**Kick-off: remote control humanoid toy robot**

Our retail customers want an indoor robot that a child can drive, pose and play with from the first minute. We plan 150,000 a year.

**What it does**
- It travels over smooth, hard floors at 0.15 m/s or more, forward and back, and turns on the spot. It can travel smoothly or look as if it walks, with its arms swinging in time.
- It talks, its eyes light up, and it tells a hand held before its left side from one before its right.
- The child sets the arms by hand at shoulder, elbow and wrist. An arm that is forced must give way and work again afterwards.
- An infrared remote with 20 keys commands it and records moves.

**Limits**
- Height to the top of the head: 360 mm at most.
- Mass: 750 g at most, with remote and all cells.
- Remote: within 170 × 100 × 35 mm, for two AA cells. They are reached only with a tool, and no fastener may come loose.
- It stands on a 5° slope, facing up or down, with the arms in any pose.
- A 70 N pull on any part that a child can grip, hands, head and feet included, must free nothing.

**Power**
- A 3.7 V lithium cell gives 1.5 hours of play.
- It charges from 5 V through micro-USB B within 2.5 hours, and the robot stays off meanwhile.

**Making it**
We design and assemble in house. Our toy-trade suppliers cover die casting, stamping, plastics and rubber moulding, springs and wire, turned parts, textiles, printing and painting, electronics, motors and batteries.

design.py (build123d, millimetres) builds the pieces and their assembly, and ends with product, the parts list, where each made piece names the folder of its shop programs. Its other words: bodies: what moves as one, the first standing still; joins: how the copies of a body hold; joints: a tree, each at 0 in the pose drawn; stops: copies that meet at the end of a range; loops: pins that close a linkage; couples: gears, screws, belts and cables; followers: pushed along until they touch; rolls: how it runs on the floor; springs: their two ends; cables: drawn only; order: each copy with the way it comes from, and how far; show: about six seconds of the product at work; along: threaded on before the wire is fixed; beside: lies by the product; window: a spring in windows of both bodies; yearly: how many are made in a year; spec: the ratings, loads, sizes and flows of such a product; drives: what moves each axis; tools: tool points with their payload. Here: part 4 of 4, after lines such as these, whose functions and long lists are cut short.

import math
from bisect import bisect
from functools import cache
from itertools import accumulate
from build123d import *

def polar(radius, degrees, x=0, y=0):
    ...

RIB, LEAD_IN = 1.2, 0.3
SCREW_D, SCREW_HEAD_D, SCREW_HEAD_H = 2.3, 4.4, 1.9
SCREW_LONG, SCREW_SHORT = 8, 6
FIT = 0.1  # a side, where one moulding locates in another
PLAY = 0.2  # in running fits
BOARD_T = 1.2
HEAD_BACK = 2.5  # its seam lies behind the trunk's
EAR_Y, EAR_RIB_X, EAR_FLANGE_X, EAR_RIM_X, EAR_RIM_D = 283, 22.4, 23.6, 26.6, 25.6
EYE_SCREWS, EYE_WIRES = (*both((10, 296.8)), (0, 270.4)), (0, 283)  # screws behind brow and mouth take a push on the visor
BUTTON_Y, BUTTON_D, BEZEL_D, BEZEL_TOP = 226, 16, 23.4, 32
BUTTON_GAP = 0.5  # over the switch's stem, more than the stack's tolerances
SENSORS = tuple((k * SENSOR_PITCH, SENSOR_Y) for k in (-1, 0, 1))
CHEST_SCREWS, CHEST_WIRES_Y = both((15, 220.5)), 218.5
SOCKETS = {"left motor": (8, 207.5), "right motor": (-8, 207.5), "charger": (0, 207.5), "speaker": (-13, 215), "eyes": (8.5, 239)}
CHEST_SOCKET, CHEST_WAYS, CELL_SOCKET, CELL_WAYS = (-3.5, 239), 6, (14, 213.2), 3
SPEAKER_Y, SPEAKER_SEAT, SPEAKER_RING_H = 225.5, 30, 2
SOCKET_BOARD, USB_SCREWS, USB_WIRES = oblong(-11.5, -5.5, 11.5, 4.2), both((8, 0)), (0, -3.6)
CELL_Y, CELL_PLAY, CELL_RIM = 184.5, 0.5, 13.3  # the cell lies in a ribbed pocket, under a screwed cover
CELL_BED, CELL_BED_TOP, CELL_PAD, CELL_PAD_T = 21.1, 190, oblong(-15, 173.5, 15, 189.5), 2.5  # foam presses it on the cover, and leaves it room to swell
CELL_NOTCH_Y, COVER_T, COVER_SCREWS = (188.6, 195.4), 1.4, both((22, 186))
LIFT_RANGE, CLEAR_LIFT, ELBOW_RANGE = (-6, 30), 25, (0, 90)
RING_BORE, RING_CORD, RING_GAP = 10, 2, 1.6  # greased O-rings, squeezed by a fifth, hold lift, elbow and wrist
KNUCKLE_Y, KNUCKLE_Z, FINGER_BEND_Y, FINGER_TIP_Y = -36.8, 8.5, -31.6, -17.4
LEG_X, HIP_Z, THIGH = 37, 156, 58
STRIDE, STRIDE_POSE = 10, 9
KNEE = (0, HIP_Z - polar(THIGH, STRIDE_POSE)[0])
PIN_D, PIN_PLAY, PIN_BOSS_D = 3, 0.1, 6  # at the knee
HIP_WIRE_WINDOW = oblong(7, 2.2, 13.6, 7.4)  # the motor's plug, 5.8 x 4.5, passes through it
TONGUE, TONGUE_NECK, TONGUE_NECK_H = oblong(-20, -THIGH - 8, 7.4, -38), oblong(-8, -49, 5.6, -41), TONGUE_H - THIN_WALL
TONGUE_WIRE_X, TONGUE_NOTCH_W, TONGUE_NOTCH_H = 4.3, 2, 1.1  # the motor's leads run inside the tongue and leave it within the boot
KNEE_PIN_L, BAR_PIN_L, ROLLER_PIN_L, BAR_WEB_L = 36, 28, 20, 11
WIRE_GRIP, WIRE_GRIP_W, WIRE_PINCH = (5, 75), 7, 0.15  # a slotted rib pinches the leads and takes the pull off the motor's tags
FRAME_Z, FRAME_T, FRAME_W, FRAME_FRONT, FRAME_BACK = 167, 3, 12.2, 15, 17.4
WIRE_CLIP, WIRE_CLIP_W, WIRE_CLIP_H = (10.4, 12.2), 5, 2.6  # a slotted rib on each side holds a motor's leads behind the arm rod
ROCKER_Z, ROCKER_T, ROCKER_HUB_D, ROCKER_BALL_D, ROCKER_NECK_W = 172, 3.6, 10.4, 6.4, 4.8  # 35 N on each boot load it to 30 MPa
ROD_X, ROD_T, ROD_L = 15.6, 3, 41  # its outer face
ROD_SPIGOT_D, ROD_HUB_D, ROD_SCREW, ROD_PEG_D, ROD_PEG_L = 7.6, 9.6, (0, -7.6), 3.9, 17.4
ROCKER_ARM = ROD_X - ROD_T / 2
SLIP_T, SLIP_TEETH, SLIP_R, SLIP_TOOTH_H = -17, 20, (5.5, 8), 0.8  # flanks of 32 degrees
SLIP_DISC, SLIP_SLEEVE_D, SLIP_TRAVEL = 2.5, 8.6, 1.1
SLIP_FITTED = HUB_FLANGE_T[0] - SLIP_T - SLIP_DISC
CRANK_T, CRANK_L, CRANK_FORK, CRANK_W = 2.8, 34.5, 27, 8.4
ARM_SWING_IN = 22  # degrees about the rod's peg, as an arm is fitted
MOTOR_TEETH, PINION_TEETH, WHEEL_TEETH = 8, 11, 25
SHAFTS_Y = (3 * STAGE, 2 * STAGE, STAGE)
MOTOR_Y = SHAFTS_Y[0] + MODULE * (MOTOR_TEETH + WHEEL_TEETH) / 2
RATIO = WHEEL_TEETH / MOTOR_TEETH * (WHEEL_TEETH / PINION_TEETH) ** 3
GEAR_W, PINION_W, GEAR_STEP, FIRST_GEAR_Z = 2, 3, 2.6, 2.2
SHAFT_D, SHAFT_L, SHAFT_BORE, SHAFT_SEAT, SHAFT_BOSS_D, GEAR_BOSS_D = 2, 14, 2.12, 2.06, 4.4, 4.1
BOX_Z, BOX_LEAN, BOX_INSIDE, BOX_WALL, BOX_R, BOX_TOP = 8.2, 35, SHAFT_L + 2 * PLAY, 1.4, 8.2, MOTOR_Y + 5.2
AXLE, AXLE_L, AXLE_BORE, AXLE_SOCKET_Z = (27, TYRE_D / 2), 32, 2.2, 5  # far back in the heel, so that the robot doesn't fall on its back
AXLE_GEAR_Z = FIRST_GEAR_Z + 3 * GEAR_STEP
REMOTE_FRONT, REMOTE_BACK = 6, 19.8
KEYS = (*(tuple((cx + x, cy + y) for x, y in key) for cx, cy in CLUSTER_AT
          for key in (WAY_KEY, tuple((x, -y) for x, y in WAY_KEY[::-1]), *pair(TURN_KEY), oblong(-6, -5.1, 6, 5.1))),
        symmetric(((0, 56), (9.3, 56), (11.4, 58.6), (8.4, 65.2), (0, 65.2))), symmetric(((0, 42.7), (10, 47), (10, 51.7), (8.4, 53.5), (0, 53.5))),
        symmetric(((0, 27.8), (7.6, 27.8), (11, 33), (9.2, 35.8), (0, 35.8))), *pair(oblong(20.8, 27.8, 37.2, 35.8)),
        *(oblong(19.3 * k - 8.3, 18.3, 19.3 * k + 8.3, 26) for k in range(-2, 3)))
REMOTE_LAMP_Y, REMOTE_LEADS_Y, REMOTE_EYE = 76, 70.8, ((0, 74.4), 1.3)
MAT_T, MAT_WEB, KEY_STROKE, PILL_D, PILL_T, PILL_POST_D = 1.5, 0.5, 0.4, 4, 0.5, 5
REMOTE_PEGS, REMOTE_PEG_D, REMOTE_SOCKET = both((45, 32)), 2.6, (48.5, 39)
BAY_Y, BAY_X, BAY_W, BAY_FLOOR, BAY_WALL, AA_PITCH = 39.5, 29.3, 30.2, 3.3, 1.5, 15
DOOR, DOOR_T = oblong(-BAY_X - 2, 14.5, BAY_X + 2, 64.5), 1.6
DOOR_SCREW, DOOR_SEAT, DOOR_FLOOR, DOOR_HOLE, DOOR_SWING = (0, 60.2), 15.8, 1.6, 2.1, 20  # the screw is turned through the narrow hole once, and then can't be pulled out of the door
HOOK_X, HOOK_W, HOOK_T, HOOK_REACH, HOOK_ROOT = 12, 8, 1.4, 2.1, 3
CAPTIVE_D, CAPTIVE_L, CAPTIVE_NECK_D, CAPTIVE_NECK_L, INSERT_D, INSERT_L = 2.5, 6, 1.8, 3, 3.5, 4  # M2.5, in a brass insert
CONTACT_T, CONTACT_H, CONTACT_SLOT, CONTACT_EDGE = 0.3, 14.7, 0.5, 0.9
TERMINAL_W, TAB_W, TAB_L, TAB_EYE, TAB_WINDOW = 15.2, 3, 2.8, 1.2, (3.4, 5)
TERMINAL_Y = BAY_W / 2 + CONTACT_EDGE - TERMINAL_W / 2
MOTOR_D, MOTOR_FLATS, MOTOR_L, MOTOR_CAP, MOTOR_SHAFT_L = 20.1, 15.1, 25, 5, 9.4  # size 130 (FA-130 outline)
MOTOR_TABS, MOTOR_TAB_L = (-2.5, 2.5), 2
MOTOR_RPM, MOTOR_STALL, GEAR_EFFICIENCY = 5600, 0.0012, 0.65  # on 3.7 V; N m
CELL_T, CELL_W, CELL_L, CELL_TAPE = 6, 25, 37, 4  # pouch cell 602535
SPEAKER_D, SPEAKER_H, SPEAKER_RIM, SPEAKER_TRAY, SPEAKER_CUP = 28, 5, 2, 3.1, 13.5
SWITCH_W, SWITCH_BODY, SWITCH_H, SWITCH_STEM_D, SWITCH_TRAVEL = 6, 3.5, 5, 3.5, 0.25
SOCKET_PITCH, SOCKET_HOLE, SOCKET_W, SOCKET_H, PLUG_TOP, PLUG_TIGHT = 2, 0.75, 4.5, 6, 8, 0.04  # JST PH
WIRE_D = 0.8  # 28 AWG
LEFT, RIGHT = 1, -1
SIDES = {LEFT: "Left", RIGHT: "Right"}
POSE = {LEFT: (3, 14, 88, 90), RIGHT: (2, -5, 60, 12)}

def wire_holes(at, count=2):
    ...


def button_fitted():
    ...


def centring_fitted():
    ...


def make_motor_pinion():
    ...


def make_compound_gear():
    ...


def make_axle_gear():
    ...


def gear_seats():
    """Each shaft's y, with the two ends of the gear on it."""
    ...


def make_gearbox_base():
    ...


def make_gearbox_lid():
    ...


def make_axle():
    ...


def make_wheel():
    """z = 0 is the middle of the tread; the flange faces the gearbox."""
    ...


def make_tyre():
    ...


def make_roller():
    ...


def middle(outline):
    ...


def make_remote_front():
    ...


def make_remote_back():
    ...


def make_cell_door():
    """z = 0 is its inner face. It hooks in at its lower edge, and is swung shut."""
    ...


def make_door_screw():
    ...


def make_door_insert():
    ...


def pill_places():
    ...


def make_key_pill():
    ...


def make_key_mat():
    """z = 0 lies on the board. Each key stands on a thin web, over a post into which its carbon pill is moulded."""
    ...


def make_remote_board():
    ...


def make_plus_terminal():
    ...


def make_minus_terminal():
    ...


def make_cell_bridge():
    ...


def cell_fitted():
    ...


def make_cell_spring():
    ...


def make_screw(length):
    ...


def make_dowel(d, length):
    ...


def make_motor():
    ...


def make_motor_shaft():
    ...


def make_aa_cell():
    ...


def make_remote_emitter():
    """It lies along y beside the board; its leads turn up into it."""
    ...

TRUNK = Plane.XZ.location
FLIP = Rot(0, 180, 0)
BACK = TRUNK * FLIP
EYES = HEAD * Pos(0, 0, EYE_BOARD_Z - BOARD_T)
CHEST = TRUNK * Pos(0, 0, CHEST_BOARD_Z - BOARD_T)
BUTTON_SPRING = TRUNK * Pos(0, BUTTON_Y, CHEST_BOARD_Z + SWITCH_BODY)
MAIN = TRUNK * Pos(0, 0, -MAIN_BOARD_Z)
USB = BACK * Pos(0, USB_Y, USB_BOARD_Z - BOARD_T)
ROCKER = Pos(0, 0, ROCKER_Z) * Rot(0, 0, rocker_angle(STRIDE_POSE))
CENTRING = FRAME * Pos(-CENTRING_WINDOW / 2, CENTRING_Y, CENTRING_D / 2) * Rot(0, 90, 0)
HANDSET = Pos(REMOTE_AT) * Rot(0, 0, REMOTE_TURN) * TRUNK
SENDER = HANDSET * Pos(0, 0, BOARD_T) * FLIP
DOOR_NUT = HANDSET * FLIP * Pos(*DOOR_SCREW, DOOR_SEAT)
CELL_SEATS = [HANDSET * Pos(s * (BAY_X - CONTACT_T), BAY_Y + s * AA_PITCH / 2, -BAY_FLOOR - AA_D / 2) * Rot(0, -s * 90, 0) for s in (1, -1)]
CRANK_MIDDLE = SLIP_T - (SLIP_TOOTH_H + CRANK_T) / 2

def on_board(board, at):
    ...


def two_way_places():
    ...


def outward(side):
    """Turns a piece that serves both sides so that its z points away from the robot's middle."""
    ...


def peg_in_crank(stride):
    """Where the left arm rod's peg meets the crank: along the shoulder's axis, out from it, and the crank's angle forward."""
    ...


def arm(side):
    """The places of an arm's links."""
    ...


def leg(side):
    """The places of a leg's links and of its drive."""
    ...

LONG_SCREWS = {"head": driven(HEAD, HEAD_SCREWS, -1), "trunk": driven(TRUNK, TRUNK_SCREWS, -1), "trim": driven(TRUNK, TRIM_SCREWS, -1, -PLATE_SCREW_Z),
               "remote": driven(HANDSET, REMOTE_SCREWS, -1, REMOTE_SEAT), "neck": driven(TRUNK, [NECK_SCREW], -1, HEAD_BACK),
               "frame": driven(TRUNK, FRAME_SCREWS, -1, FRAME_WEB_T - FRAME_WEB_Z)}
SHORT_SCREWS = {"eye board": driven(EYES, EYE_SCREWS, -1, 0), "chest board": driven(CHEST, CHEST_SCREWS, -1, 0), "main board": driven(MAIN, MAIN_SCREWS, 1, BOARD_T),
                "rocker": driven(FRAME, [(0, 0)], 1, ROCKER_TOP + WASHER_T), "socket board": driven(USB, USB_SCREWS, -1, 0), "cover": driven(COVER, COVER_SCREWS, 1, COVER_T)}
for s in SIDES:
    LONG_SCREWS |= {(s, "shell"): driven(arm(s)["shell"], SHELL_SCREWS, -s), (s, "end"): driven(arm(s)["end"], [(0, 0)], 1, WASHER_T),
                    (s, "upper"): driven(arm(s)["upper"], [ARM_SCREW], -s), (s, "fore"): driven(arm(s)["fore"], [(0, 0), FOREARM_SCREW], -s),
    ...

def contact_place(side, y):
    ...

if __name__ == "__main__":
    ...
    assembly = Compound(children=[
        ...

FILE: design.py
        *[leg(s)["boot"] * Pos(*KNEE, -KNEE_PIN_L / 2) * make_dowel(PIN_D, KNEE_PIN_L) for s in SIDES],  # Knee pin
        *[leg(s)["bar"] * Pos(0, -THIGH, -BAR_PIN_L / 2) * make_dowel(PIN_D, BAR_PIN_L) for s in SIDES],  # Bar pin
        *[leg(s)["box"] * make_gearbox_base() for s in SIDES],  # Gearbox base
        *[leg(s)["box"] * make_gearbox_lid() for s in SIDES],  # Gearbox lid
        *[leg(s)["motor"] * make_motor() for s in SIDES],  # Motor
        *[leg(s)["motor"] * make_motor_shaft() for s in SIDES],  # Motor shaft
        *[leg(s)["box"] * Pos(0, MOTOR_Y, FIRST_GEAR_Z - 0.8) * make_motor_pinion() for s in SIDES],  # Motor pinion
        *[leg(s)["box"] * Pos(0, y, PLAY) * make_dowel(SHAFT_D, SHAFT_L) for s in SIDES for y in SHAFTS_Y],  # Gear shaft
        *[leg(s)["box"] * Pos(0, y, z) * make_compound_gear() for s in SIDES for y, z, _ in gear_seats()[:3]],  # Compound gear
        *[leg(s)["box"] * Pos(0, 0, AXLE_GEAR_Z) * make_axle_gear() for s in SIDES],  # Axle gear
        *[leg(s)["box"] * Pos(0, 0, BOX_INSIDE - 2 * PLAY - AXLE_L) * make_axle() for s in SIDES],  # Axle
        *[leg(s)["wheel"] * make_wheel() for s in SIDES],  # Wheel
        *[leg(s)["wheel"] * make_tyre() for s in SIDES],  # Tyre
        *[leg(s)["roller"] * make_roller() for s in SIDES],  # Roller
        *[leg(s)["roller"] * Pos(0, 0, -ROLLER_PIN_L / 2) * make_dowel(SHAFT_D, ROLLER_PIN_L) for s in SIDES],  # Roller pin
        HANDSET * make_remote_front(),  # Remote front-1
        HANDSET * make_remote_back(),  # Remote back-1
        HANDSET * Pos(0, 0, BOARD_T) * make_key_mat(),  # Key mat-1
        *[HANDSET * Pos(0, 0, BOARD_T) * p * make_key_pill() for p in pill_places()],  # Key pill
        SENDER * make_remote_board(),  # Remote board-1

        HANDSET * Pos(0, REMOTE_LAMP_Y) * make_remote_emitter(),  # Remote emitter-1
        contact_place(-1, TERMINAL_Y) * make_plus_terminal(),  # Plus terminal-1
        contact_place(-1, -TERMINAL_Y) * make_minus_terminal(),  # Minus terminal-1
        contact_place(1, 0) * make_cell_bridge(),  # Cell bridge-1
        *[p * make_cell_spring() for p in CELL_SEATS],  # Cell spring
        *[p * Pos(0, 0, cell_fitted()) * make_aa_cell() for p in CELL_SEATS],  # AA cell
        HANDSET * FLIP * Pos(0, 0, REMOTE_BACK - DOOR_T) * make_cell_door(),  # Cell door-1
        DOOR_NUT * make_door_insert(),  # Door insert-1
        DOOR_NUT * Pos(0, 0, DOOR_FLOOR) * make_door_screw(),  # Door screw-1
        *[p * make_screw(SCREW_LONG) for places in LONG_SCREWS.values() for p in places],  # Long screw
        *[p * make_screw(SCREW_SHORT) for places in SHORT_SCREWS.values() for p in places],  # Short screw
    ])


WHITE, RED, SMOKED, NATURAL = "white plastic", "#c4141c plastic", "#12131c plastic", "#ece8dc plastic"
X, Y, Z = (1, 0, 0), (0, 1, 0), (0, 0, 1)


def made(material, finish, *names, **words):
    return {name: {"folder": name.lower().replace(" ", "_"), "material": material, "finish": finish, **words} for name in names}


def handed(*names):
    return [f"{hand} {name}" for name in names for hand in SIDES.values()]


def unit(name, material, finish, grams):
    return {"bought": name, "material": material, "finish": finish, "grams": grams}


def own(side, *names):
    """The copies on one side: of a handed piece if its name is in small letters, else of a piece that both sides share."""
    return [f"{SIDES[side]} {name}-1" if name.islower() else f"{name}-{1 if side == LEFT else 2}" for name in names]


def copies(name, count, first=1):
    return [f"{name}-{first + k}" for k in range(count)]


def screws(*groups):
    found = []
    for name, table in (("Long screw", LONG_SCREWS), ("Short screw", SHORT_SCREWS)):
        starts = dict(zip(table, accumulate(map(len, table.values()), initial=1)))
        found += [copy for group in groups if group in table for copy in copies(name, len(table[group]), starts[group])]
    return found


def train(side, name):
    return copies(name, len(SHAFTS_Y), 1 if side == LEFT else 1 + len(SHAFTS_Y))


def of(side, name):
    return f"{SIDES[side].lower()} {name}"


def spot(place, *point):
    return [round(v, 3) for v in (place * Pos(*point)).position]


def way(place, direction):
    return [round(v, 5) for v in (place * Pos(direction)).position - place.position]


def against(direction):
    return [-v for v in direction]


def hinge(side, name, on, moves, place, axis=Z, **words):
    return {"name": of(side, name), "type": "hinge", "on": on if on == "trunk" else of(side, on), "moves": of(side, moves), "at": spot(place, 0, 0, 0), "axis": way(place, axis), **words}


def put(what, direction=None, travel=30):
    step = {"put": [what] if isinstance(what, str) else what}
    return {**step, "from": list(direction), "travel": travel} if direction else step


def group(name, *steps):
    return {"group": name, "steps": list(steps)}


def leg_bodies(s):
    return {of(s, "thigh"): own(s, "thigh outer", "thigh inner", "thigh insert", "Arm rod") + screws((s, "thigh"), (s, "insert"), (s, "rod")),
            of(s, "bar"): own(s, "Leg bar"),
            of(s, "boot"): own(s, "boot outer", "boot inner", "Knee pin", "Bar pin", "Roller pin", "Gearbox base", "Gearbox lid", "Motor") + train(s, "Gear shaft") + screws((s, "boot"), (s, "box")),
            of(s, "rotor"): own(s, "Motor shaft", "Motor pinion"),
            **{of(s, f"gear {k}"): [gear] for k, gear in enumerate(train(s, "Compound gear"), 1)},
            of(s, "wheel"): own(s, "Axle", "Axle gear", "Wheel", "Tyre"),
            of(s, "roller"): own(s, "Roller")}


def arm_bodies(s):
    return {of(s, "crank"): own(s, "Crank"),
            of(s, "shoulder"): own(s, "shoulder front", "shoulder back", "Shoulder hub", "Washer", "Slip spring", "Lift ring") + screws((s, "shell"), (s, "end")),
            of(s, "slip hub"): own(s, "Slip hub"),
            of(s, "upper arm"): own(s, "Upper arm outer", "Upper arm inner") + screws((s, "upper")),
            of(s, "forearm"): own(s, "forearm outer", "forearm inner", "Elbow ring") + screws((s, "fore")),
            of(s, "hand"): own(s, "hand plate", "fist", "Wrist ring") + screws((s, "hand"))}


def leg_joints(s):
    at = leg(s)
    stride, bend = ([end - sense * s * STRIDE_POSE for end in (-STRIDE, STRIDE)] for sense in (1, -1))
    return [hinge(s, "hip", "trunk", "thigh", at["thigh"], range=stride), hinge(s, "bar pivot", "trunk", "bar", at["bar"]), hinge(s, "knee", "thigh", "boot", at["boot"] * Pos(KNEE), range=bend),
            hinge(s, "wheel", "boot", "wheel", at["wheel"] * outward(s)), hinge(s, "roller", "boot", "roller", at["roller"]),
            *(hinge(s, f"gear {k}", "boot", f"gear {k}", at["box"] * Pos(0, y) * outward(s)) for k, y in enumerate(SHAFTS_Y, 1)),
            hinge(s, "rotor", "boot", "rotor", at["box"] * Pos(0, MOTOR_Y) * outward(s))]


def arm_joints(s):
    """The shoulder clicks on without end; an arm passes the helmet once it is straight and lifted outward."""
    at, (_, lift, elbow, _) = arm(s), POSE[s]
    return [hinge(s, "swing", "trunk", "crank", at["hub"], (-s, 0, 0)),
            hinge(s, "shoulder", "crank", "shoulder", at["hub"], (-s, 0, 0), after={of(s, "elbow"): -elbow, of(s, "lift"): CLEAR_LIFT - lift}, holds_by=own(s, "Slip hub", "Crank")),
            {**hinge(s, "slip", "shoulder", "slip hub", at["hub"], X, range=[0, SLIP_TRAVEL]), "type": "slide"},
            hinge(s, "lift", "shoulder", "upper arm", at["shell"], (0, 0, 1), range=[v - lift for v in LIFT_RANGE], holds_by=own(s, "Lift ring", "Upper arm outer")),
            hinge(s, "elbow", "upper arm", "forearm", at["fore"], (0, 0, -1), range=[v - elbow for v in ELBOW_RANGE], holds_by=own(s, "Elbow ring", "Upper arm outer")),
            hinge(s, "wrist", "forearm", "hand", at["hand"], Y, holds_by=own(s, "Wrist ring", "forearm outer"))]


def stops(s):
    _, lift, elbow, _ = POSE[s]
    return [*({"joint": of(s, "hip"), "at": end - s * STRIDE_POSE, "between": [*own(s, "thigh inner"), "Stride pin-1"]} for end in (-STRIDE, STRIDE)),
            *({"joint": of(s, "lift"), "at": end - lift, "between": own(s, half, "shoulder front")} for end, half in zip(LIFT_RANGE, ("Upper arm inner", "Upper arm outer"))),
            *({"joint": of(s, "elbow"), "at": end - elbow, "between": own(s, "forearm outer", "Upper arm outer")} for end in ELBOW_RANGE)]


def loops(s):
    """The bar's lower pin; the rocker's ball in the arm rod; the rod's peg in the crank's fork."""
    crank, rod = arm(s)["crank"], leg(s)["rod"]
    (along, reach, _), (along_0, reach_0, _) = peg_in_crank(STRIDE_POSE), peg_in_crank(0)
    ball = Vector(spot(ROCKER, s * ROCKER_ARM, 0, 0))
    ball_0 = Vector(spot(rod, 0, ROCKER_Z - HIP_Z, -ROD_T / 2))
    return [{"between": [of(s, "bar"), of(s, "boot")], "at": spot(leg(s)["bar"], 0, -THIGH, 0), "axis": X},
            {"between": [of(s, "thigh"), "rocker"], "type": "slot", "at": list(ball), "axis": X, "along": list((ball - ball_0).normalized())},
            {"between": [of(s, "crank"), of(s, "thigh")], "type": "slot", "at": spot(crank, 0, -reach, along + CRANK_MIDDLE - SLIP_T), "axis": X,
             "along": way(crank, Vector(0, reach_0 - reach, along - along_0).normalized())}]


def couples(s):
    gears = [*own(s, "Motor pinion"), *train(s, "Compound gear"), *own(s, "Axle gear")]
    joints = [of(s, name) for name in ("rotor", "gear 1", "gear 2", "gear 3", "wheel")]
    return [{"follows": joints[k], "drive": joints[k + 1], "ratio": -WHEEL_TEETH / (PINION_TEETH if k else MOTOR_TEETH), "between": gears[k:k + 2]} for k in (3, 2, 1, 0)]


def leg_steps(s):
    out, inward = (s, 0, 0), (-s, 0, 0)
    return [group(of(s, "gearbox"), put(own(s, "Gearbox base")), put(own(s, "Motor", "Motor shaft"), inward), put(own(s, "Motor pinion"), out), put(train(s, "Gear shaft"), out),
                  *(put(gear, out) for gear in train(s, "Compound gear")), put(own(s, "Axle"), inward), put(own(s, "Axle gear"), out), put(own(s, "Gearbox lid"), out),
                  put(screws((s, "box")), inward), put(own(s, "Wheel"), inward), put(own(s, "Tyre"), inward)),
            group(of(s, "hip"), put(own(s, "thigh inner")), put(own(s, "Arm rod"), inward), put(screws((s, "rod")), out)),
            group(of(s, "flank"), put(own(s, "thigh outer")), put(own(s, "thigh insert"), out), put(screws((s, "insert")), inward)),
            group(of(s, "leg"), put(own(s, "boot outer")), put("@" + of(s, "gearbox"), inward, 40), put(own(s, "Roller pin", "Knee pin", "Bar pin"), inward), put(own(s, "Roller"), inward),
                  put("@" + of(s, "flank"), inward, 40), put(own(s, "Leg bar"), inward), put("@" + of(s, "hip"), inward), put(screws((s, "thigh")), inward),
                  put(own(s, "boot inner"), inward, 40), put(screws((s, "boot")), inward))]


def arm_steps(s):
    at = arm(s)
    palm, inner, rear, stem = (way(at[link], d) for link, d in (("hand", (0, 0, -s)), ("upper", (0, 0, -s)), ("shell", (0, 0, -s)), ("hub", (-1, 0, 0))))
    return [group(of(s, "hand"), put(own(s, "hand plate")), put(own(s, "fist"), palm), put(screws((s, "hand")), palm), put(own(s, "Wrist ring"), way(at["hand"], Y), 10)),
            group(of(s, "upper arm"), put(own(s, "Upper arm outer")), put(own(s, "Upper arm inner"), inner), put(screws((s, "upper")), inner)),
            group(of(s, "limb"), put(own(s, "forearm outer")), put(own(s, "Elbow ring"), inner), put("@" + of(s, "hand"), inner, 40), put("@" + of(s, "upper arm"), inner),
                  put(own(s, "forearm inner"), inner), put(screws((s, "fore")), inner)),
            group(of(s, "cup"), put(own(s, "shoulder front")), put(own(s, "Lift ring"), rear)),
            group(of(s, "arm"), put("@" + of(s, "limb")), put("@" + of(s, "cup"), against(rear), 12), put(own(s, "Shoulder hub"), rear), put(own(s, "shoulder back"), rear), put(screws((s, "shell")), rear),
                  *(put(copy, stem) for copy in (*own(s, "Slip spring", "Slip hub", "Crank", "Washer"), *screws((s, "end")))))]


def hang_arm(s):
    """The crank's fork is set on the rod's peg, the hub is swung down into its two bearings, and the cap shuts it in."""
    crank, (along, reach, _) = arm(s)["crank"], peg_in_crank(STRIDE_POSE)
    peg, axis = spot(crank, 0, -reach, along + CRANK_MIDDLE - SLIP_T), way(crank, (0, 0, -s))
    off_peg = Vector(way(crank, Y)).rotate(Axis((0, 0, 0), axis), ARM_SWING_IN) * (CRANK_L - reach + ROD_PEG_D)
    return [{"put": ["@" + of(s, "arm")], "turn": {"at": peg, "axis": axis, "angle": ARM_SWING_IN}, "path": [[0, round(off_peg.Y, 2), round(off_peg.Z, 2)], [s * 8, 20, 0], [s * 70, 0, 0]]},
            put(own(s, "Shoulder cap"), Y), put(screws((s, "cap")), Y)]


def shut_door():
    """It is slid in aslant until its hooks lie under the wall, and swung shut about its lower edge."""
    slant = Vector(Y).rotate(Axis.X, -DOOR_SWING)
    return {"put": ["Cell door-1"], "turn": {"at": spot(HANDSET, 0, DOOR[0][1] - FIT, -REMOTE_BACK), "axis": way(HANDSET, against(X)), "angle": DOOR_SWING},
            "path": [way(HANDSET, slant * 2 * HOOK_REACH), way(HANDSET, (0, 0, -30))]}


def conductor(colour, *route):
    """route: (body, point), or with the direction in which the wire runs there."""
    points = [Vector(stop[1]) for stop in route]
    steps = [(b - a).normalized() for a, b in zip(points, points[1:])]
    ways = [Vector(stop[2]) if len(stop) > 2 else a + b for stop, a, b in zip(route, [steps[0], *steps], [*steps, steps[-1]])]
    return {"d": WIRE_D, "finish": f"{colour} plastic", "through": [[stop[0], [round(v, 2) for v in p], [round(v, 3) for v in w.normalized()]] for stop, p, w in zip(route, points, ways)]}


def in_trunk(*points):
    return [("trunk", p) for p in points]


def into_plug(at, offset):
    """The last bend of a wire, to its way of a plug on the main board."""
    x, y, z = spot(on_board(MAIN, at), offset, 0, PLUG_TOP)
    return "trunk", (x, y, z), Y


def motor_wire(s, k, colour):
    """Through the grip in the boot, inside the knee's tongue and the thigh, out of the hip's window, and over the frame's clip to between the fences."""
    at, boot, thigh, x = leg(s), of(s, "boot"), of(s, "thigh"), SOCKETS[of(s, "motor")][0] + k
    stacked, (window_x, window_y), (clip_x, clip_y) = k * WIRE_D / 2, middle(HIP_WIRE_WINDOW), WIRE_CLIP
    grip = [(boot, spot(at["boot"], WIRE_GRIP[0], WIRE_GRIP[1] + y, s * (WIRE_D + FIT - stacked)), Z) for y in (-RIB, RIB)]
    tongue = [(thigh, spot(at["thigh"], TONGUE_WIRE_X, y, -s * stacked), way(at["thigh"], Y)) for y in (TONGUE[0][1] - 1, TONGUE_NECK[2][1])]
    clip_z = FRAME_Z + WIRE_CLIP_H - WIRE_D - FIT + stacked
    return conductor(colour, (boot, spot(at["motor"], MOTOR_FLATS / 2 + MOTOR_TAB_L, k * MOTOR_TABS[1], MOTOR_CAP / 2 - MOTOR_L), way(at["motor"], X)),
                     *((boot, spot(at["boot"], u, y, -s * (h + 0.6 * k))) for u, y, h in ((-8.5, 38, 14), (-6, 53, 9), (3, 64, 3))), *grip,
                     (boot, spot(at["boot"], WIRE_GRIP[0] - 2, 83, -s * (2 + stacked))), *tongue,
                     *((thigh, spot(at["thigh"], u, y, -s * (h + 0.6 * k))) for u, y, h in ((4.5, -22, 0), (5.4, -8, -1.5), (7.6, 0, -1))),
                     (thigh, spot(at["thigh"], window_x - 1.4 + 0.6 * k, window_y - 0.8, -s * 7), (-s, 0, 0)),
                     *in_trunk((s * 23, 8.8 + 0.6 * k, 159.4), (s * 16.6, 10.6 + 0.6 * k, 160.4), (s * (14.2 + stacked), clip_y, 165)),
                     ("trunk", (s * (clip_x + RIB / 2), clip_y, clip_z), (-s, 0, 0)), ("trunk", (s * (clip_x - RIB), clip_y, clip_z), (-s, 0, 0)),
                     *in_trunk((s * 6 + stacked, 10.4, 172), (x - s, 8, 180), (x - s / 2, -3, 186), (x - s / 2, -5, 198), (x, -3, 207), (x, 3, 208)), into_plug(SOCKETS[of(s, "motor")], k))


def cables():
    """The leads from legs, head and chest hang in loops, so that they can be plugged in while the back lies beside the front; so do the remote's."""
    poles = (-1, "red"), (1, "black")
    chest_ways = zip(wire_holes((0, CHEST_WIRES_Y), CHEST_WAYS), ("red", "black", "white", "yellow", "green", "blue"))
    (eye_x, eye_z), (cell_x, cell_z), speaker_z, usb_z = SOCKETS["eyes"], CELL_SOCKET, SOCKETS["speaker"][1], SOCKETS["charger"][1]
    tab_x, tab_z, (plug_x, plug_y) = CONTACT_T / 2 - BAY_X, TAB_L / 2 - BAY_FLOOR + 0.6, REMOTE_SOCKET
    return [*(motor_wire(s, k, colour) for s in SIDES for k, colour in poles),
            *(conductor(colour, ("trunk", spot(EYES, k, EYE_WIRES[1], 0), Y), *in_trunk((k, -2, 278), (k, HEAD_BACK, 264), (k, HEAD_BACK, 250), (eye_x + k - 2, -6, 241),
                   (eye_x + k, -10, 225), (eye_x + k, -4, 216), (eye_x + k, 2, 224), (eye_x + k, 4.5, eye_z - 3.5)), into_plug(SOCKETS["eyes"], k)) for k, colour in poles),
            *(conductor(colour, ("trunk", spot(CHEST, *at, 0), Y), *in_trunk((at[0], -13.5, 213.5), (at[0], -11, 198), (at[0], -5.5, 191), (at[0], 0, 198), (at[0] - 1, 0, 224),
                   (at[0] + CHEST_SOCKET[0], 3.5, CHEST_SOCKET[1] - 2.5)), into_plug(CHEST_SOCKET, at[0])) for (at, _), colour in chest_ways),
            *(conductor(colour, *in_trunk(spot(BACK, -1.5 * k, SPEAKER_Y - SPEAKER_CUP / 2 - 2.2, SPEAKER_SEAT - SPEAKER_TRAY - 0.6), (-9, 24, speaker_z + k), (-17, 23.5, speaker_z + k),
                                     (-21, 19, speaker_z + k), (-21.5, 10.4, speaker_z + k), (k / 2 - 17.3, 6.8 - k / 2, speaker_z + k)), into_plug(SOCKETS["speaker"], k)) for k, colour in poles),
            *(conductor(colour, ("trunk", spot(USB, -k, USB_WIRES[1], 0), FORWARD), *(("trunk", (k, y, 199.4), FORWARD) for y in (19.6, 11)), *in_trunk((k, 6.8, usb_z - 4)),
                   into_plug(SOCKETS["charger"], k)) for k, colour in poles),
            *(conductor(colour, ("trunk", (CELL_L / 2, CELL_RIM + CELL_T / 2, sum(CELL_NOTCH_Y) / 2 - 0.5 * k), X),
                   *in_trunk((24 + 0.5 * k, 15.5, 197), (19.5 + k, 11.5, 204), (cell_x + k + 1.2, 6, cell_z - 3.5)),
                   into_plug(CELL_SOCKET, k)) for k, colour in zip((-SOCKET_PITCH, 0, SOCKET_PITCH), ("red", "yellow", "black"))),
            *(conductor(colour, *in_trunk(*(spot(HANDSET, *p) for p in ((tab_x, BAY_Y - k * TERMINAL_Y, tab_z), (tab_x - 4, BAY_Y - k * TERMINAL_Y, tab_z + 0.2), *route,
                                                                       (-52 + k, 55, -9), (-58.5 + k, 42, -9), (-54, 28 + k, -10), (-plug_x - k, plug_y - 5, -13)))),
                        ("trunk", spot(two_way_places()[-1], k, 0, PLUG_TOP), way(HANDSET, Z)))
              for (k, colour), route in zip(poles, (((-40, 51.5, -4),), ((-39, 34.5, -4), (-41.5, 44, -7)))))]


FORWARD, DOOR_SIDE = against(Y), way(HANDSET, against(Z))
PLUGS, PLUG_SOCKETS = ([*copies(f"Two way {half}", len(SOCKETS)), f"Three way {half}-1", f"Six way {half}-1"] for half in ("plug", "socket"))
REMOTE_PLUG, REMOTE_HEADER = (f"Two way {half}-{len(SOCKETS) + 1}" for half in ("plug", "socket"))
PILLS = copies("Key pill", len(KEYS))
SPRUNG = {"Cell bridge-1": "Cell spring-1", "Minus terminal-1": "Cell spring-2"}
MOTOR, SWITCH = "small brushed DC motor 130, 6 V, 9100 rpm, with knurled shaft end", "tactile switch 6 x 6 x 5 SMD, 50 mA"
STALL = MOTOR_STALL * RATIO * GEAR_EFFICIENCY
STEP, PRESS = round(2 * polar(THIGH, STRIDE_POSE)[1]), BUTTON_GAP + SWITCH_TRAVEL
PULL = 70
KNUCKLES = {s: spot(arm(s)["hand"], 0, KNUCKLE_Y, 0) for s in SIDES}
ARM_LINE = list((Vector(KNUCKLES[RIGHT]) - arm(RIGHT)["shell"].position).normalized())  # a pulled arm turns until it lies along the pull

product = {
    "name": "Remote-controlled toy robot 2099",
    "yearly": 150000,
    "pieces": {
        **made("ABS", WHITE, "Helmet front", "Helmet back", "Trunk front", "Trunk back", "Upper arm outer", "Upper arm inner", "Remote front", "Remote back", "Cell door",
               *handed("forearm outer", "forearm inner", "hand plate", "fist", "thigh outer", "thigh inner", "boot outer", "boot inner"),
               "Pelvis frame", "Cell cover", "Shoulder cap", "Gearbox base", "Gearbox lid"),
        **made("ABS", "black plastic", "Sensor sleeve"),  # filled with carbon black, which stops infrared
        **made("ABS", RED, "Ear cap", "Power button", "Belly insert", *handed("shoulder front", "shoulder back", "thigh insert")),
        **made("ABS", "silver paint", *handed("chest plate")),
        **made("PC", SMOKED, "Visor", "Sensor window"),
        **made("acetal (POM)", NATURAL, "Rocker", "Arm rod", "Leg bar", "Crank", "Shoulder hub", "Motor pinion", "Compound gear", "Axle gear", "Wheel", "Roller"),
        **made("PA6", NATURAL, "Slip hub"),
        **made("TPE", "dark grey rubber", "Tyre"),
        **made("silicone", "#1473dc plastic", "Key mat"),
        **made("cold-heading steel C10C", "zinc steel", "Axle"),
        **made("spring steel", "blackened steel", "Hip pin", "Stride pin"),
        **made("spring steel", "steel", "Slip spring", "Centring spring", "Button spring"),
        **made("spring steel", "nickel", "Cell spring"),
        **made("stainless spring steel 301", "nickel", "Plus terminal", "Minus terminal", "Cell bridge", flexible=True),
        **made("FR4", "green plastic", "Main board", "Eye board", "Socket board", "Remote board"),
        **made("FR4", "black plastic", "Chest board"),
        "Long screw": {"bought": f"TAPPING {SCREW_D}x{SCREW_LONG}"},
        "Short screw": {"bought": f"TAPPING {SCREW_D}x{SCREW_SHORT}"},
        "Door screw": {**unit(f"captive pan head screw M{CAPTIVE_D} x {CAPTIVE_L} with reduced shank", "steel", "nickel", 0.35),
                       "threads": [{"male": True, "d": CAPTIVE_D, "pitch": 0.45, "from": [0, 0, -CAPTIVE_NECK_L], "to": [0, 0, -CAPTIVE_L]}]},
        "Door insert": {"bought": f"INSERT M{CAPTIVE_D}x{INSERT_L}"},
        "Washer": {"bought": "ISO7089 M2.5"},
        "Knee pin": {"bought": f"ISO2338 {PIN_D}x{KNEE_PIN_L}"},
        "Bar pin": {"bought": f"ISO2338 {PIN_D}x{BAR_PIN_L}"},
        "Roller pin": {"bought": f"ISO2338 {SHAFT_D}x{ROLLER_PIN_L}"},
        "Gear shaft": {"bought": f"ISO2338 {SHAFT_D}x{SHAFT_L}"},
        **{name: {"bought": f"ORING {RING_BORE}x{RING_CORD}"} for name in ("Lift ring", "Elbow ring", "Wrist ring")},
        "AA cell": {"bought": "CELL AA"},
        "Motor": unit(MOTOR, "steel", "zinc steel", 16.6),
        "Motor shaft": unit(MOTOR, "steel", "steel", 0.8),
        "Lithium cell": unit("lithium pouch cell 602535, 3.7 V, 0.5 Ah, with protection board and thermistor", "aluminium", "aluminium", 10),
        "Cell pad": unit(f"self-adhesive foam pad {CELL_PAD_T} mm", "foam", "grey foam", 0.1),
        "Key pill": unit(f"conductive carbon pill {PILL_D} x {PILL_T} for rubber keys, under 100 ohm", "silicone", "black rubber", 0.008),
        "Speaker": unit("film-cone toy speaker 28 mm, 8 ohm, 0.5 W", "steel", "zinc steel", 5.5),
        "Eye lamp": unit("LED 3 mm blue, 20 mA", "epoxy", "#4a46ff plastic", 0.1),
        "Gesture emitter": unit("infrared LED 3 mm, 940 nm, 50 mA", "epoxy", "clear", 0.1),
        "Remote emitter": unit("infrared LED 5 mm, 940 nm, 100 mA", "epoxy", "clear", 0.3),
        "Infrared receiver": unit("infrared receiver 38 kHz, 3 V", "epoxy", "black plastic", 0.2),
        "Power switch": unit(SWITCH, "PA6", "black plastic", 0.2),
        "Power switch stem": unit(SWITCH, "PA6", "black plastic", 0.03),
        "Two way socket": unit("JST PH header B2B-PH-K, 2 A", "PA6", NATURAL, 0.1),
        "Two way plug": unit("JST PH plug PHR-2, 2 A", "PA6", NATURAL, 0.1),
        "Three way socket": unit("JST PH header B3B-PH-K, 2 A", "PA6", NATURAL, 0.15),
        "Three way plug": unit("JST PH plug PHR-3, 2 A", "PA6", NATURAL, 0.15),
        "Six way socket": unit("JST PH header B6B-PH-K, 2 A", "PA6", NATURAL, 0.3),
        "Six way plug": unit("JST PH plug PHR-6, 2 A", "PA6", NATURAL, 0.3),
        "USB socket": unit("micro-USB B socket, upright, through-hole, 5 V, 1.8 A", "steel", "nickel", 0.3),
    },
    "bodies": {"trunk": ["Trunk front-1", "Trunk back-1"], "button": ["Power button-1"], "stem": ["Power switch stem-1"], "rocker": ["Rocker-1"],
               **{name: pieces for s in SIDES for name, pieces in (leg_bodies(s) | arm_bodies(s)).items()}},
    "joins": [*([*own(s, a, b), "press"] for s in SIDES for a, b in (("Motor pinion", "Motor shaft"), ("Axle gear", "Axle"), ("Wheel", "Axle"), ("Tyre", "Wheel"))),
              ["Hip pin-1", "Pelvis frame-1", "press"], ["Stride pin-1", "Pelvis frame-1", "press"], ["Door insert-1", "Remote back-1", "press"],
              *(["Key mat-1", pill, "overmould"] for pill in PILLS),
              *([strip, "Remote back-1", "snap"] for strip in ("Plus terminal-1", *SPRUNG)),
              *([plug, socket, "press"] for plug, socket in zip([*PLUGS, REMOTE_PLUG], [*PLUG_SOCKETS, REMOTE_HEADER])),  # plugs hold by their contacts and pull out by hand
              *([socket, "Main board-1", "solder"] for socket in PLUG_SOCKETS), *([spring, plate, "solder"] for plate, spring in SPRUNG.items()),
              *([lamp, "Eye board-1", "solder"] for lamp in copies("Eye lamp", 2)),
              *([part, "Chest board-1", "solder"] for part in (*copies("Gesture emitter", 2), "Infrared receiver-1", "Power switch-1")),
              ["USB socket-1", "Socket board-1", "solder"], *([part, "Remote board-1", "solder"] for part in ("Remote emitter-1", REMOTE_HEADER)),
              ["Speaker-1", "Trunk back-1", "glue"], ["Cell pad-1", "Trunk back-1", "glue"]],
    "joints": [*(joint for s in SIDES for joint in leg_joints(s) + arm_joints(s)),
               {"name": "rocker", "type": "hinge", "on": "trunk", "moves": "rocker", "at": [0, 0, ROCKER_Z], "axis": Z},
               {"name": "power button", "type": "slide", "on": "trunk", "moves": "button", "at": spot(TRUNK, 0, BUTTON_Y, BEZEL_TOP), "axis": Y, "range": [0, PRESS]},
               {"name": "switch", "type": "slide", "on": "trunk", "moves": "stem", "at": spot(BUTTON_SPRING, 0, 0, 0), "axis": Y, "range": [0, SWITCH_TRAVEL]}],
    "stops": [*(stop for s in SIDES for stop in stops(s)), {"joint": "power button", "at": 0, "between": ["Power button-1", "Trunk front-1"]},
              {"joint": "power button", "at": PRESS, "between": ["Power button-1", "Power switch stem-1"]}],
    "loops": [loop for s in SIDES for loop in loops(s)],
    "couples": [couple for s in SIDES for couple in couples(s)],
    "followers": [{"joint": of(s, "slip"), "between": own(s, "Slip hub", "Crank"), "toward": -1} for s in SIDES]
                 + [{"joint": "switch", "between": ["Power switch stem-1", "Power button-1"], "toward": -1}],
    "springs": [*({"copy": own(s, "Slip spring")[0], "from": [of(s, "shoulder"), spot(arm(s)["spring"], 0, 0, 0)], "to": [of(s, "slip hub"), spot(arm(s)["spring"], 0, 0, SLIP_FITTED)]} for s in SIDES),
                {"copy": "Button spring-1", "from": ["trunk", spot(BUTTON_SPRING, 0, 0, 0)], "to": ["button", spot(BUTTON_SPRING, 0, 0, button_fitted())]},
                {"copy": "Centring spring-1", "from": ["trunk", spot(CENTRING, 0, 0, 0)], "to": ["rocker", spot(CENTRING, 0, 0, centring_fitted())], "window": True}],
    # VBAT: the lithium cell, 3.7 V, 1.1 A at most, by the three-way plug and a resettable fuse. VUSB: micro-USB, 5 V, 0.3 A, by the "charger" plug
    # to the MCP73833, which reads the cell's thermistor through the third wire; it also drops the latch, so the robot is off while it charges.
    # VSW: VBAT behind the latch that the power button works. It feeds the TB6612 (1.2 A a bridge; each motor stalls at 0.31 A, by its "motor" plug),
    # the PAM8302 ("speaker" plug, 8 ohm) and the eye lamps ("eyes" plug, 20 mA). +3V3: MCP1700, 0.1 A, for controller and memory and,
    # by the six-way plug, for the receiver, both gesture emitters and the power switch. The remote runs on 3 V from two AA cells, behind a
    # resettable fuse and a polarity switch; its stop key stops both motors.
    "cables": cables(),
    # peak: stalled; rated: a third of that; speed: unloaded. The controller ramps each start, and shorts a resting motor to hold its foot.
    "drives": [{"joint": of(s, "wheel"), "by": own(s, "Motor", "Motor shaft"), "rated": round(STALL / 3, 3), "peak": round(STALL, 3), "speed": round(6 * MOTOR_RPM / RATIO), "brake": False} for s in SIDES],
    "tools": [{"on": own(s, "fist")[0], "at": KNUCKLES[s], "payload_kg": 0} for s in SIDES],  # closed fists carry nothing
    "rolls": {"along": FORWARD, "wheels": [[of(s, joint), *own(s, tread)] for s in SIDES for joint, tread in (("wheel", "Tyre"), ("roller", "Roller"))]},
    "beside": ["Remote front-1", "Remote back-1"],
    # A motor comes with its leads and plug: they are laid in the seams of boot and thigh, and the plug is passed through the hip's window.
    # Legs, arms and head are screwed into the trunk's front, so the back is a lid: it is plugged in, and put on last.
    # The remote's leads are soldered to the terminals' eyes while its back is open, and plugged to its board.
    "order": [
        *(step for s in SIDES for step in leg_steps(s) + arm_steps(s)),
        group("eyes", put("Eye board-1"), put(copies("Eye lamp", 2), FORWARD)),
        group("head", put("Helmet front-1"), put("Visor-1", Y), put("@eyes", Y), put(screws("eye board"), Y), put(copies("Ear cap", 2), Y), put("Helmet back-1", Y), put(screws("head"), Y)),
        group("sensors", put("Chest board-1"), put([*copies("Gesture emitter", 2), "Infrared receiver-1"], FORWARD), put(["Power switch-1", "Power switch stem-1"], FORWARD)),
        group("front", put("Trunk front-1"), put(["Left chest plate-1", "Right chest plate-1", "Belly insert-1"], FORWARD), put(screws("trim"), Y),
              put("Power button-1", Y), *(put(copies(name, len(SENSORS)), Y) for name in ("Sensor sleeve", "Sensor window")), put("Button spring-1", Y), put("@sensors", Y), put(screws("chest board"), Y)),
        group("controller", put("Main board-1"), put(PLUG_SOCKETS, FORWARD)),
        group("charge socket", put("Socket board-1"), put("USB socket-1", Y)),
        group("back", put("Trunk back-1"), put(["Speaker-1", "Cell pad-1"], FORWARD), put("@charge socket", FORWARD), put(screws("socket board"), FORWARD), put("Lithium cell-1", FORWARD),
              put("Cell cover-1", FORWARD), put(screws("cover"), FORWARD), put("@controller", FORWARD), put(screws("main board"), FORWARD), put(PLUGS, FORWARD)),
        group("sender", put("Remote board-1"), put(["Remote emitter-1", REMOTE_HEADER], DOOR_SIDE)),
        group("keys", put("Key mat-1"), put(PILLS, DOOR_SIDE, 5)),
        *(group(f"contact {k}", put(plate), put(spring, way(seat, Z))) for k, ((plate, spring), seat) in enumerate(zip(SPRUNG.items(), CELL_SEATS), 1)),
        group("cell bay", put("Remote back-1"), *(put(piece, DOOR_SIDE) for piece in ("Door insert-1", "Plus terminal-1", "@contact 1", "@contact 2"))),
        group("remote", put("Remote front-1"), *(put(piece, DOOR_SIDE) for piece in ("@keys", "@sender", REMOTE_PLUG, "@cell bay", screws("remote"), copies("AA cell", 2))),
              shut_door(), put("Door screw-1", DOOR_SIDE)),
        group("chassis", put("Pelvis frame-1"), put(["Hip pin-1", "Stride pin-1"], X, 65), put("Centring spring-1", Z), put("Rocker-1", Z), put("Washer-3", Z), put(screws("rocker"), Z),
              *(put("@" + of(s, "leg"), (s, 0, 0), 40) for s in SIDES)),
        put("@front"), put("@chassis", Y, 50), put(screws("frame"), Y), *(step for s in SIDES for step in hang_arm(s)),
        put("@head", Y, 35), put(screws("neck"), Y), put("@back", Y, 45), put(screws("trunk"), Y), put("@remote", Z),
    ],
    "show": [{"move": {"power button": PRESS}, "seconds": 0.3}, {"move": {"power button": 0}, "light": True, "seconds": 0.3},
             {"move": {"left shoulder": -36, "left lift": -6, "left elbow": -45, "left wrist": -80, "right lift": 12, "right elbow": -15}, "seconds": 0.8},
             *({"move": {"left hip": -2 * STRIDE_POSE * (k % 2), "roll": STEP * k}, "seconds": 0.45} for k in range(1, 5)),
             {"move": {"roll": 160}, "seconds": 0.7}, {"move": {"roll": 0}, "seconds": 1.1},
             {"move": {"left shoulder": 0, "left lift": 0, "left elbow": 0, "left wrist": 0, "right lift": 28, "right shoulder": 54, "right elbow": 25, "right wrist": 90}, "seconds": 0.9},
             {"move": {"right lift": 0, "right shoulder": 0, "right elbow": 0, "right wrist": 0}, "seconds": 0.7}],
    "spec": {"size": [None, None, 320], "grams": 566, "volts": 3.7, "run_hours": 1.5,
             "loads": [{"on": "Right fist-1", "newtons": PULL, "way": ARM_LINE, "at": KNUCKLES[RIGHT]},
                       {"on": "Helmet front-1", "newtons": PULL, "way": Z, "at": [0, 0, EAR_Y]}]},
}
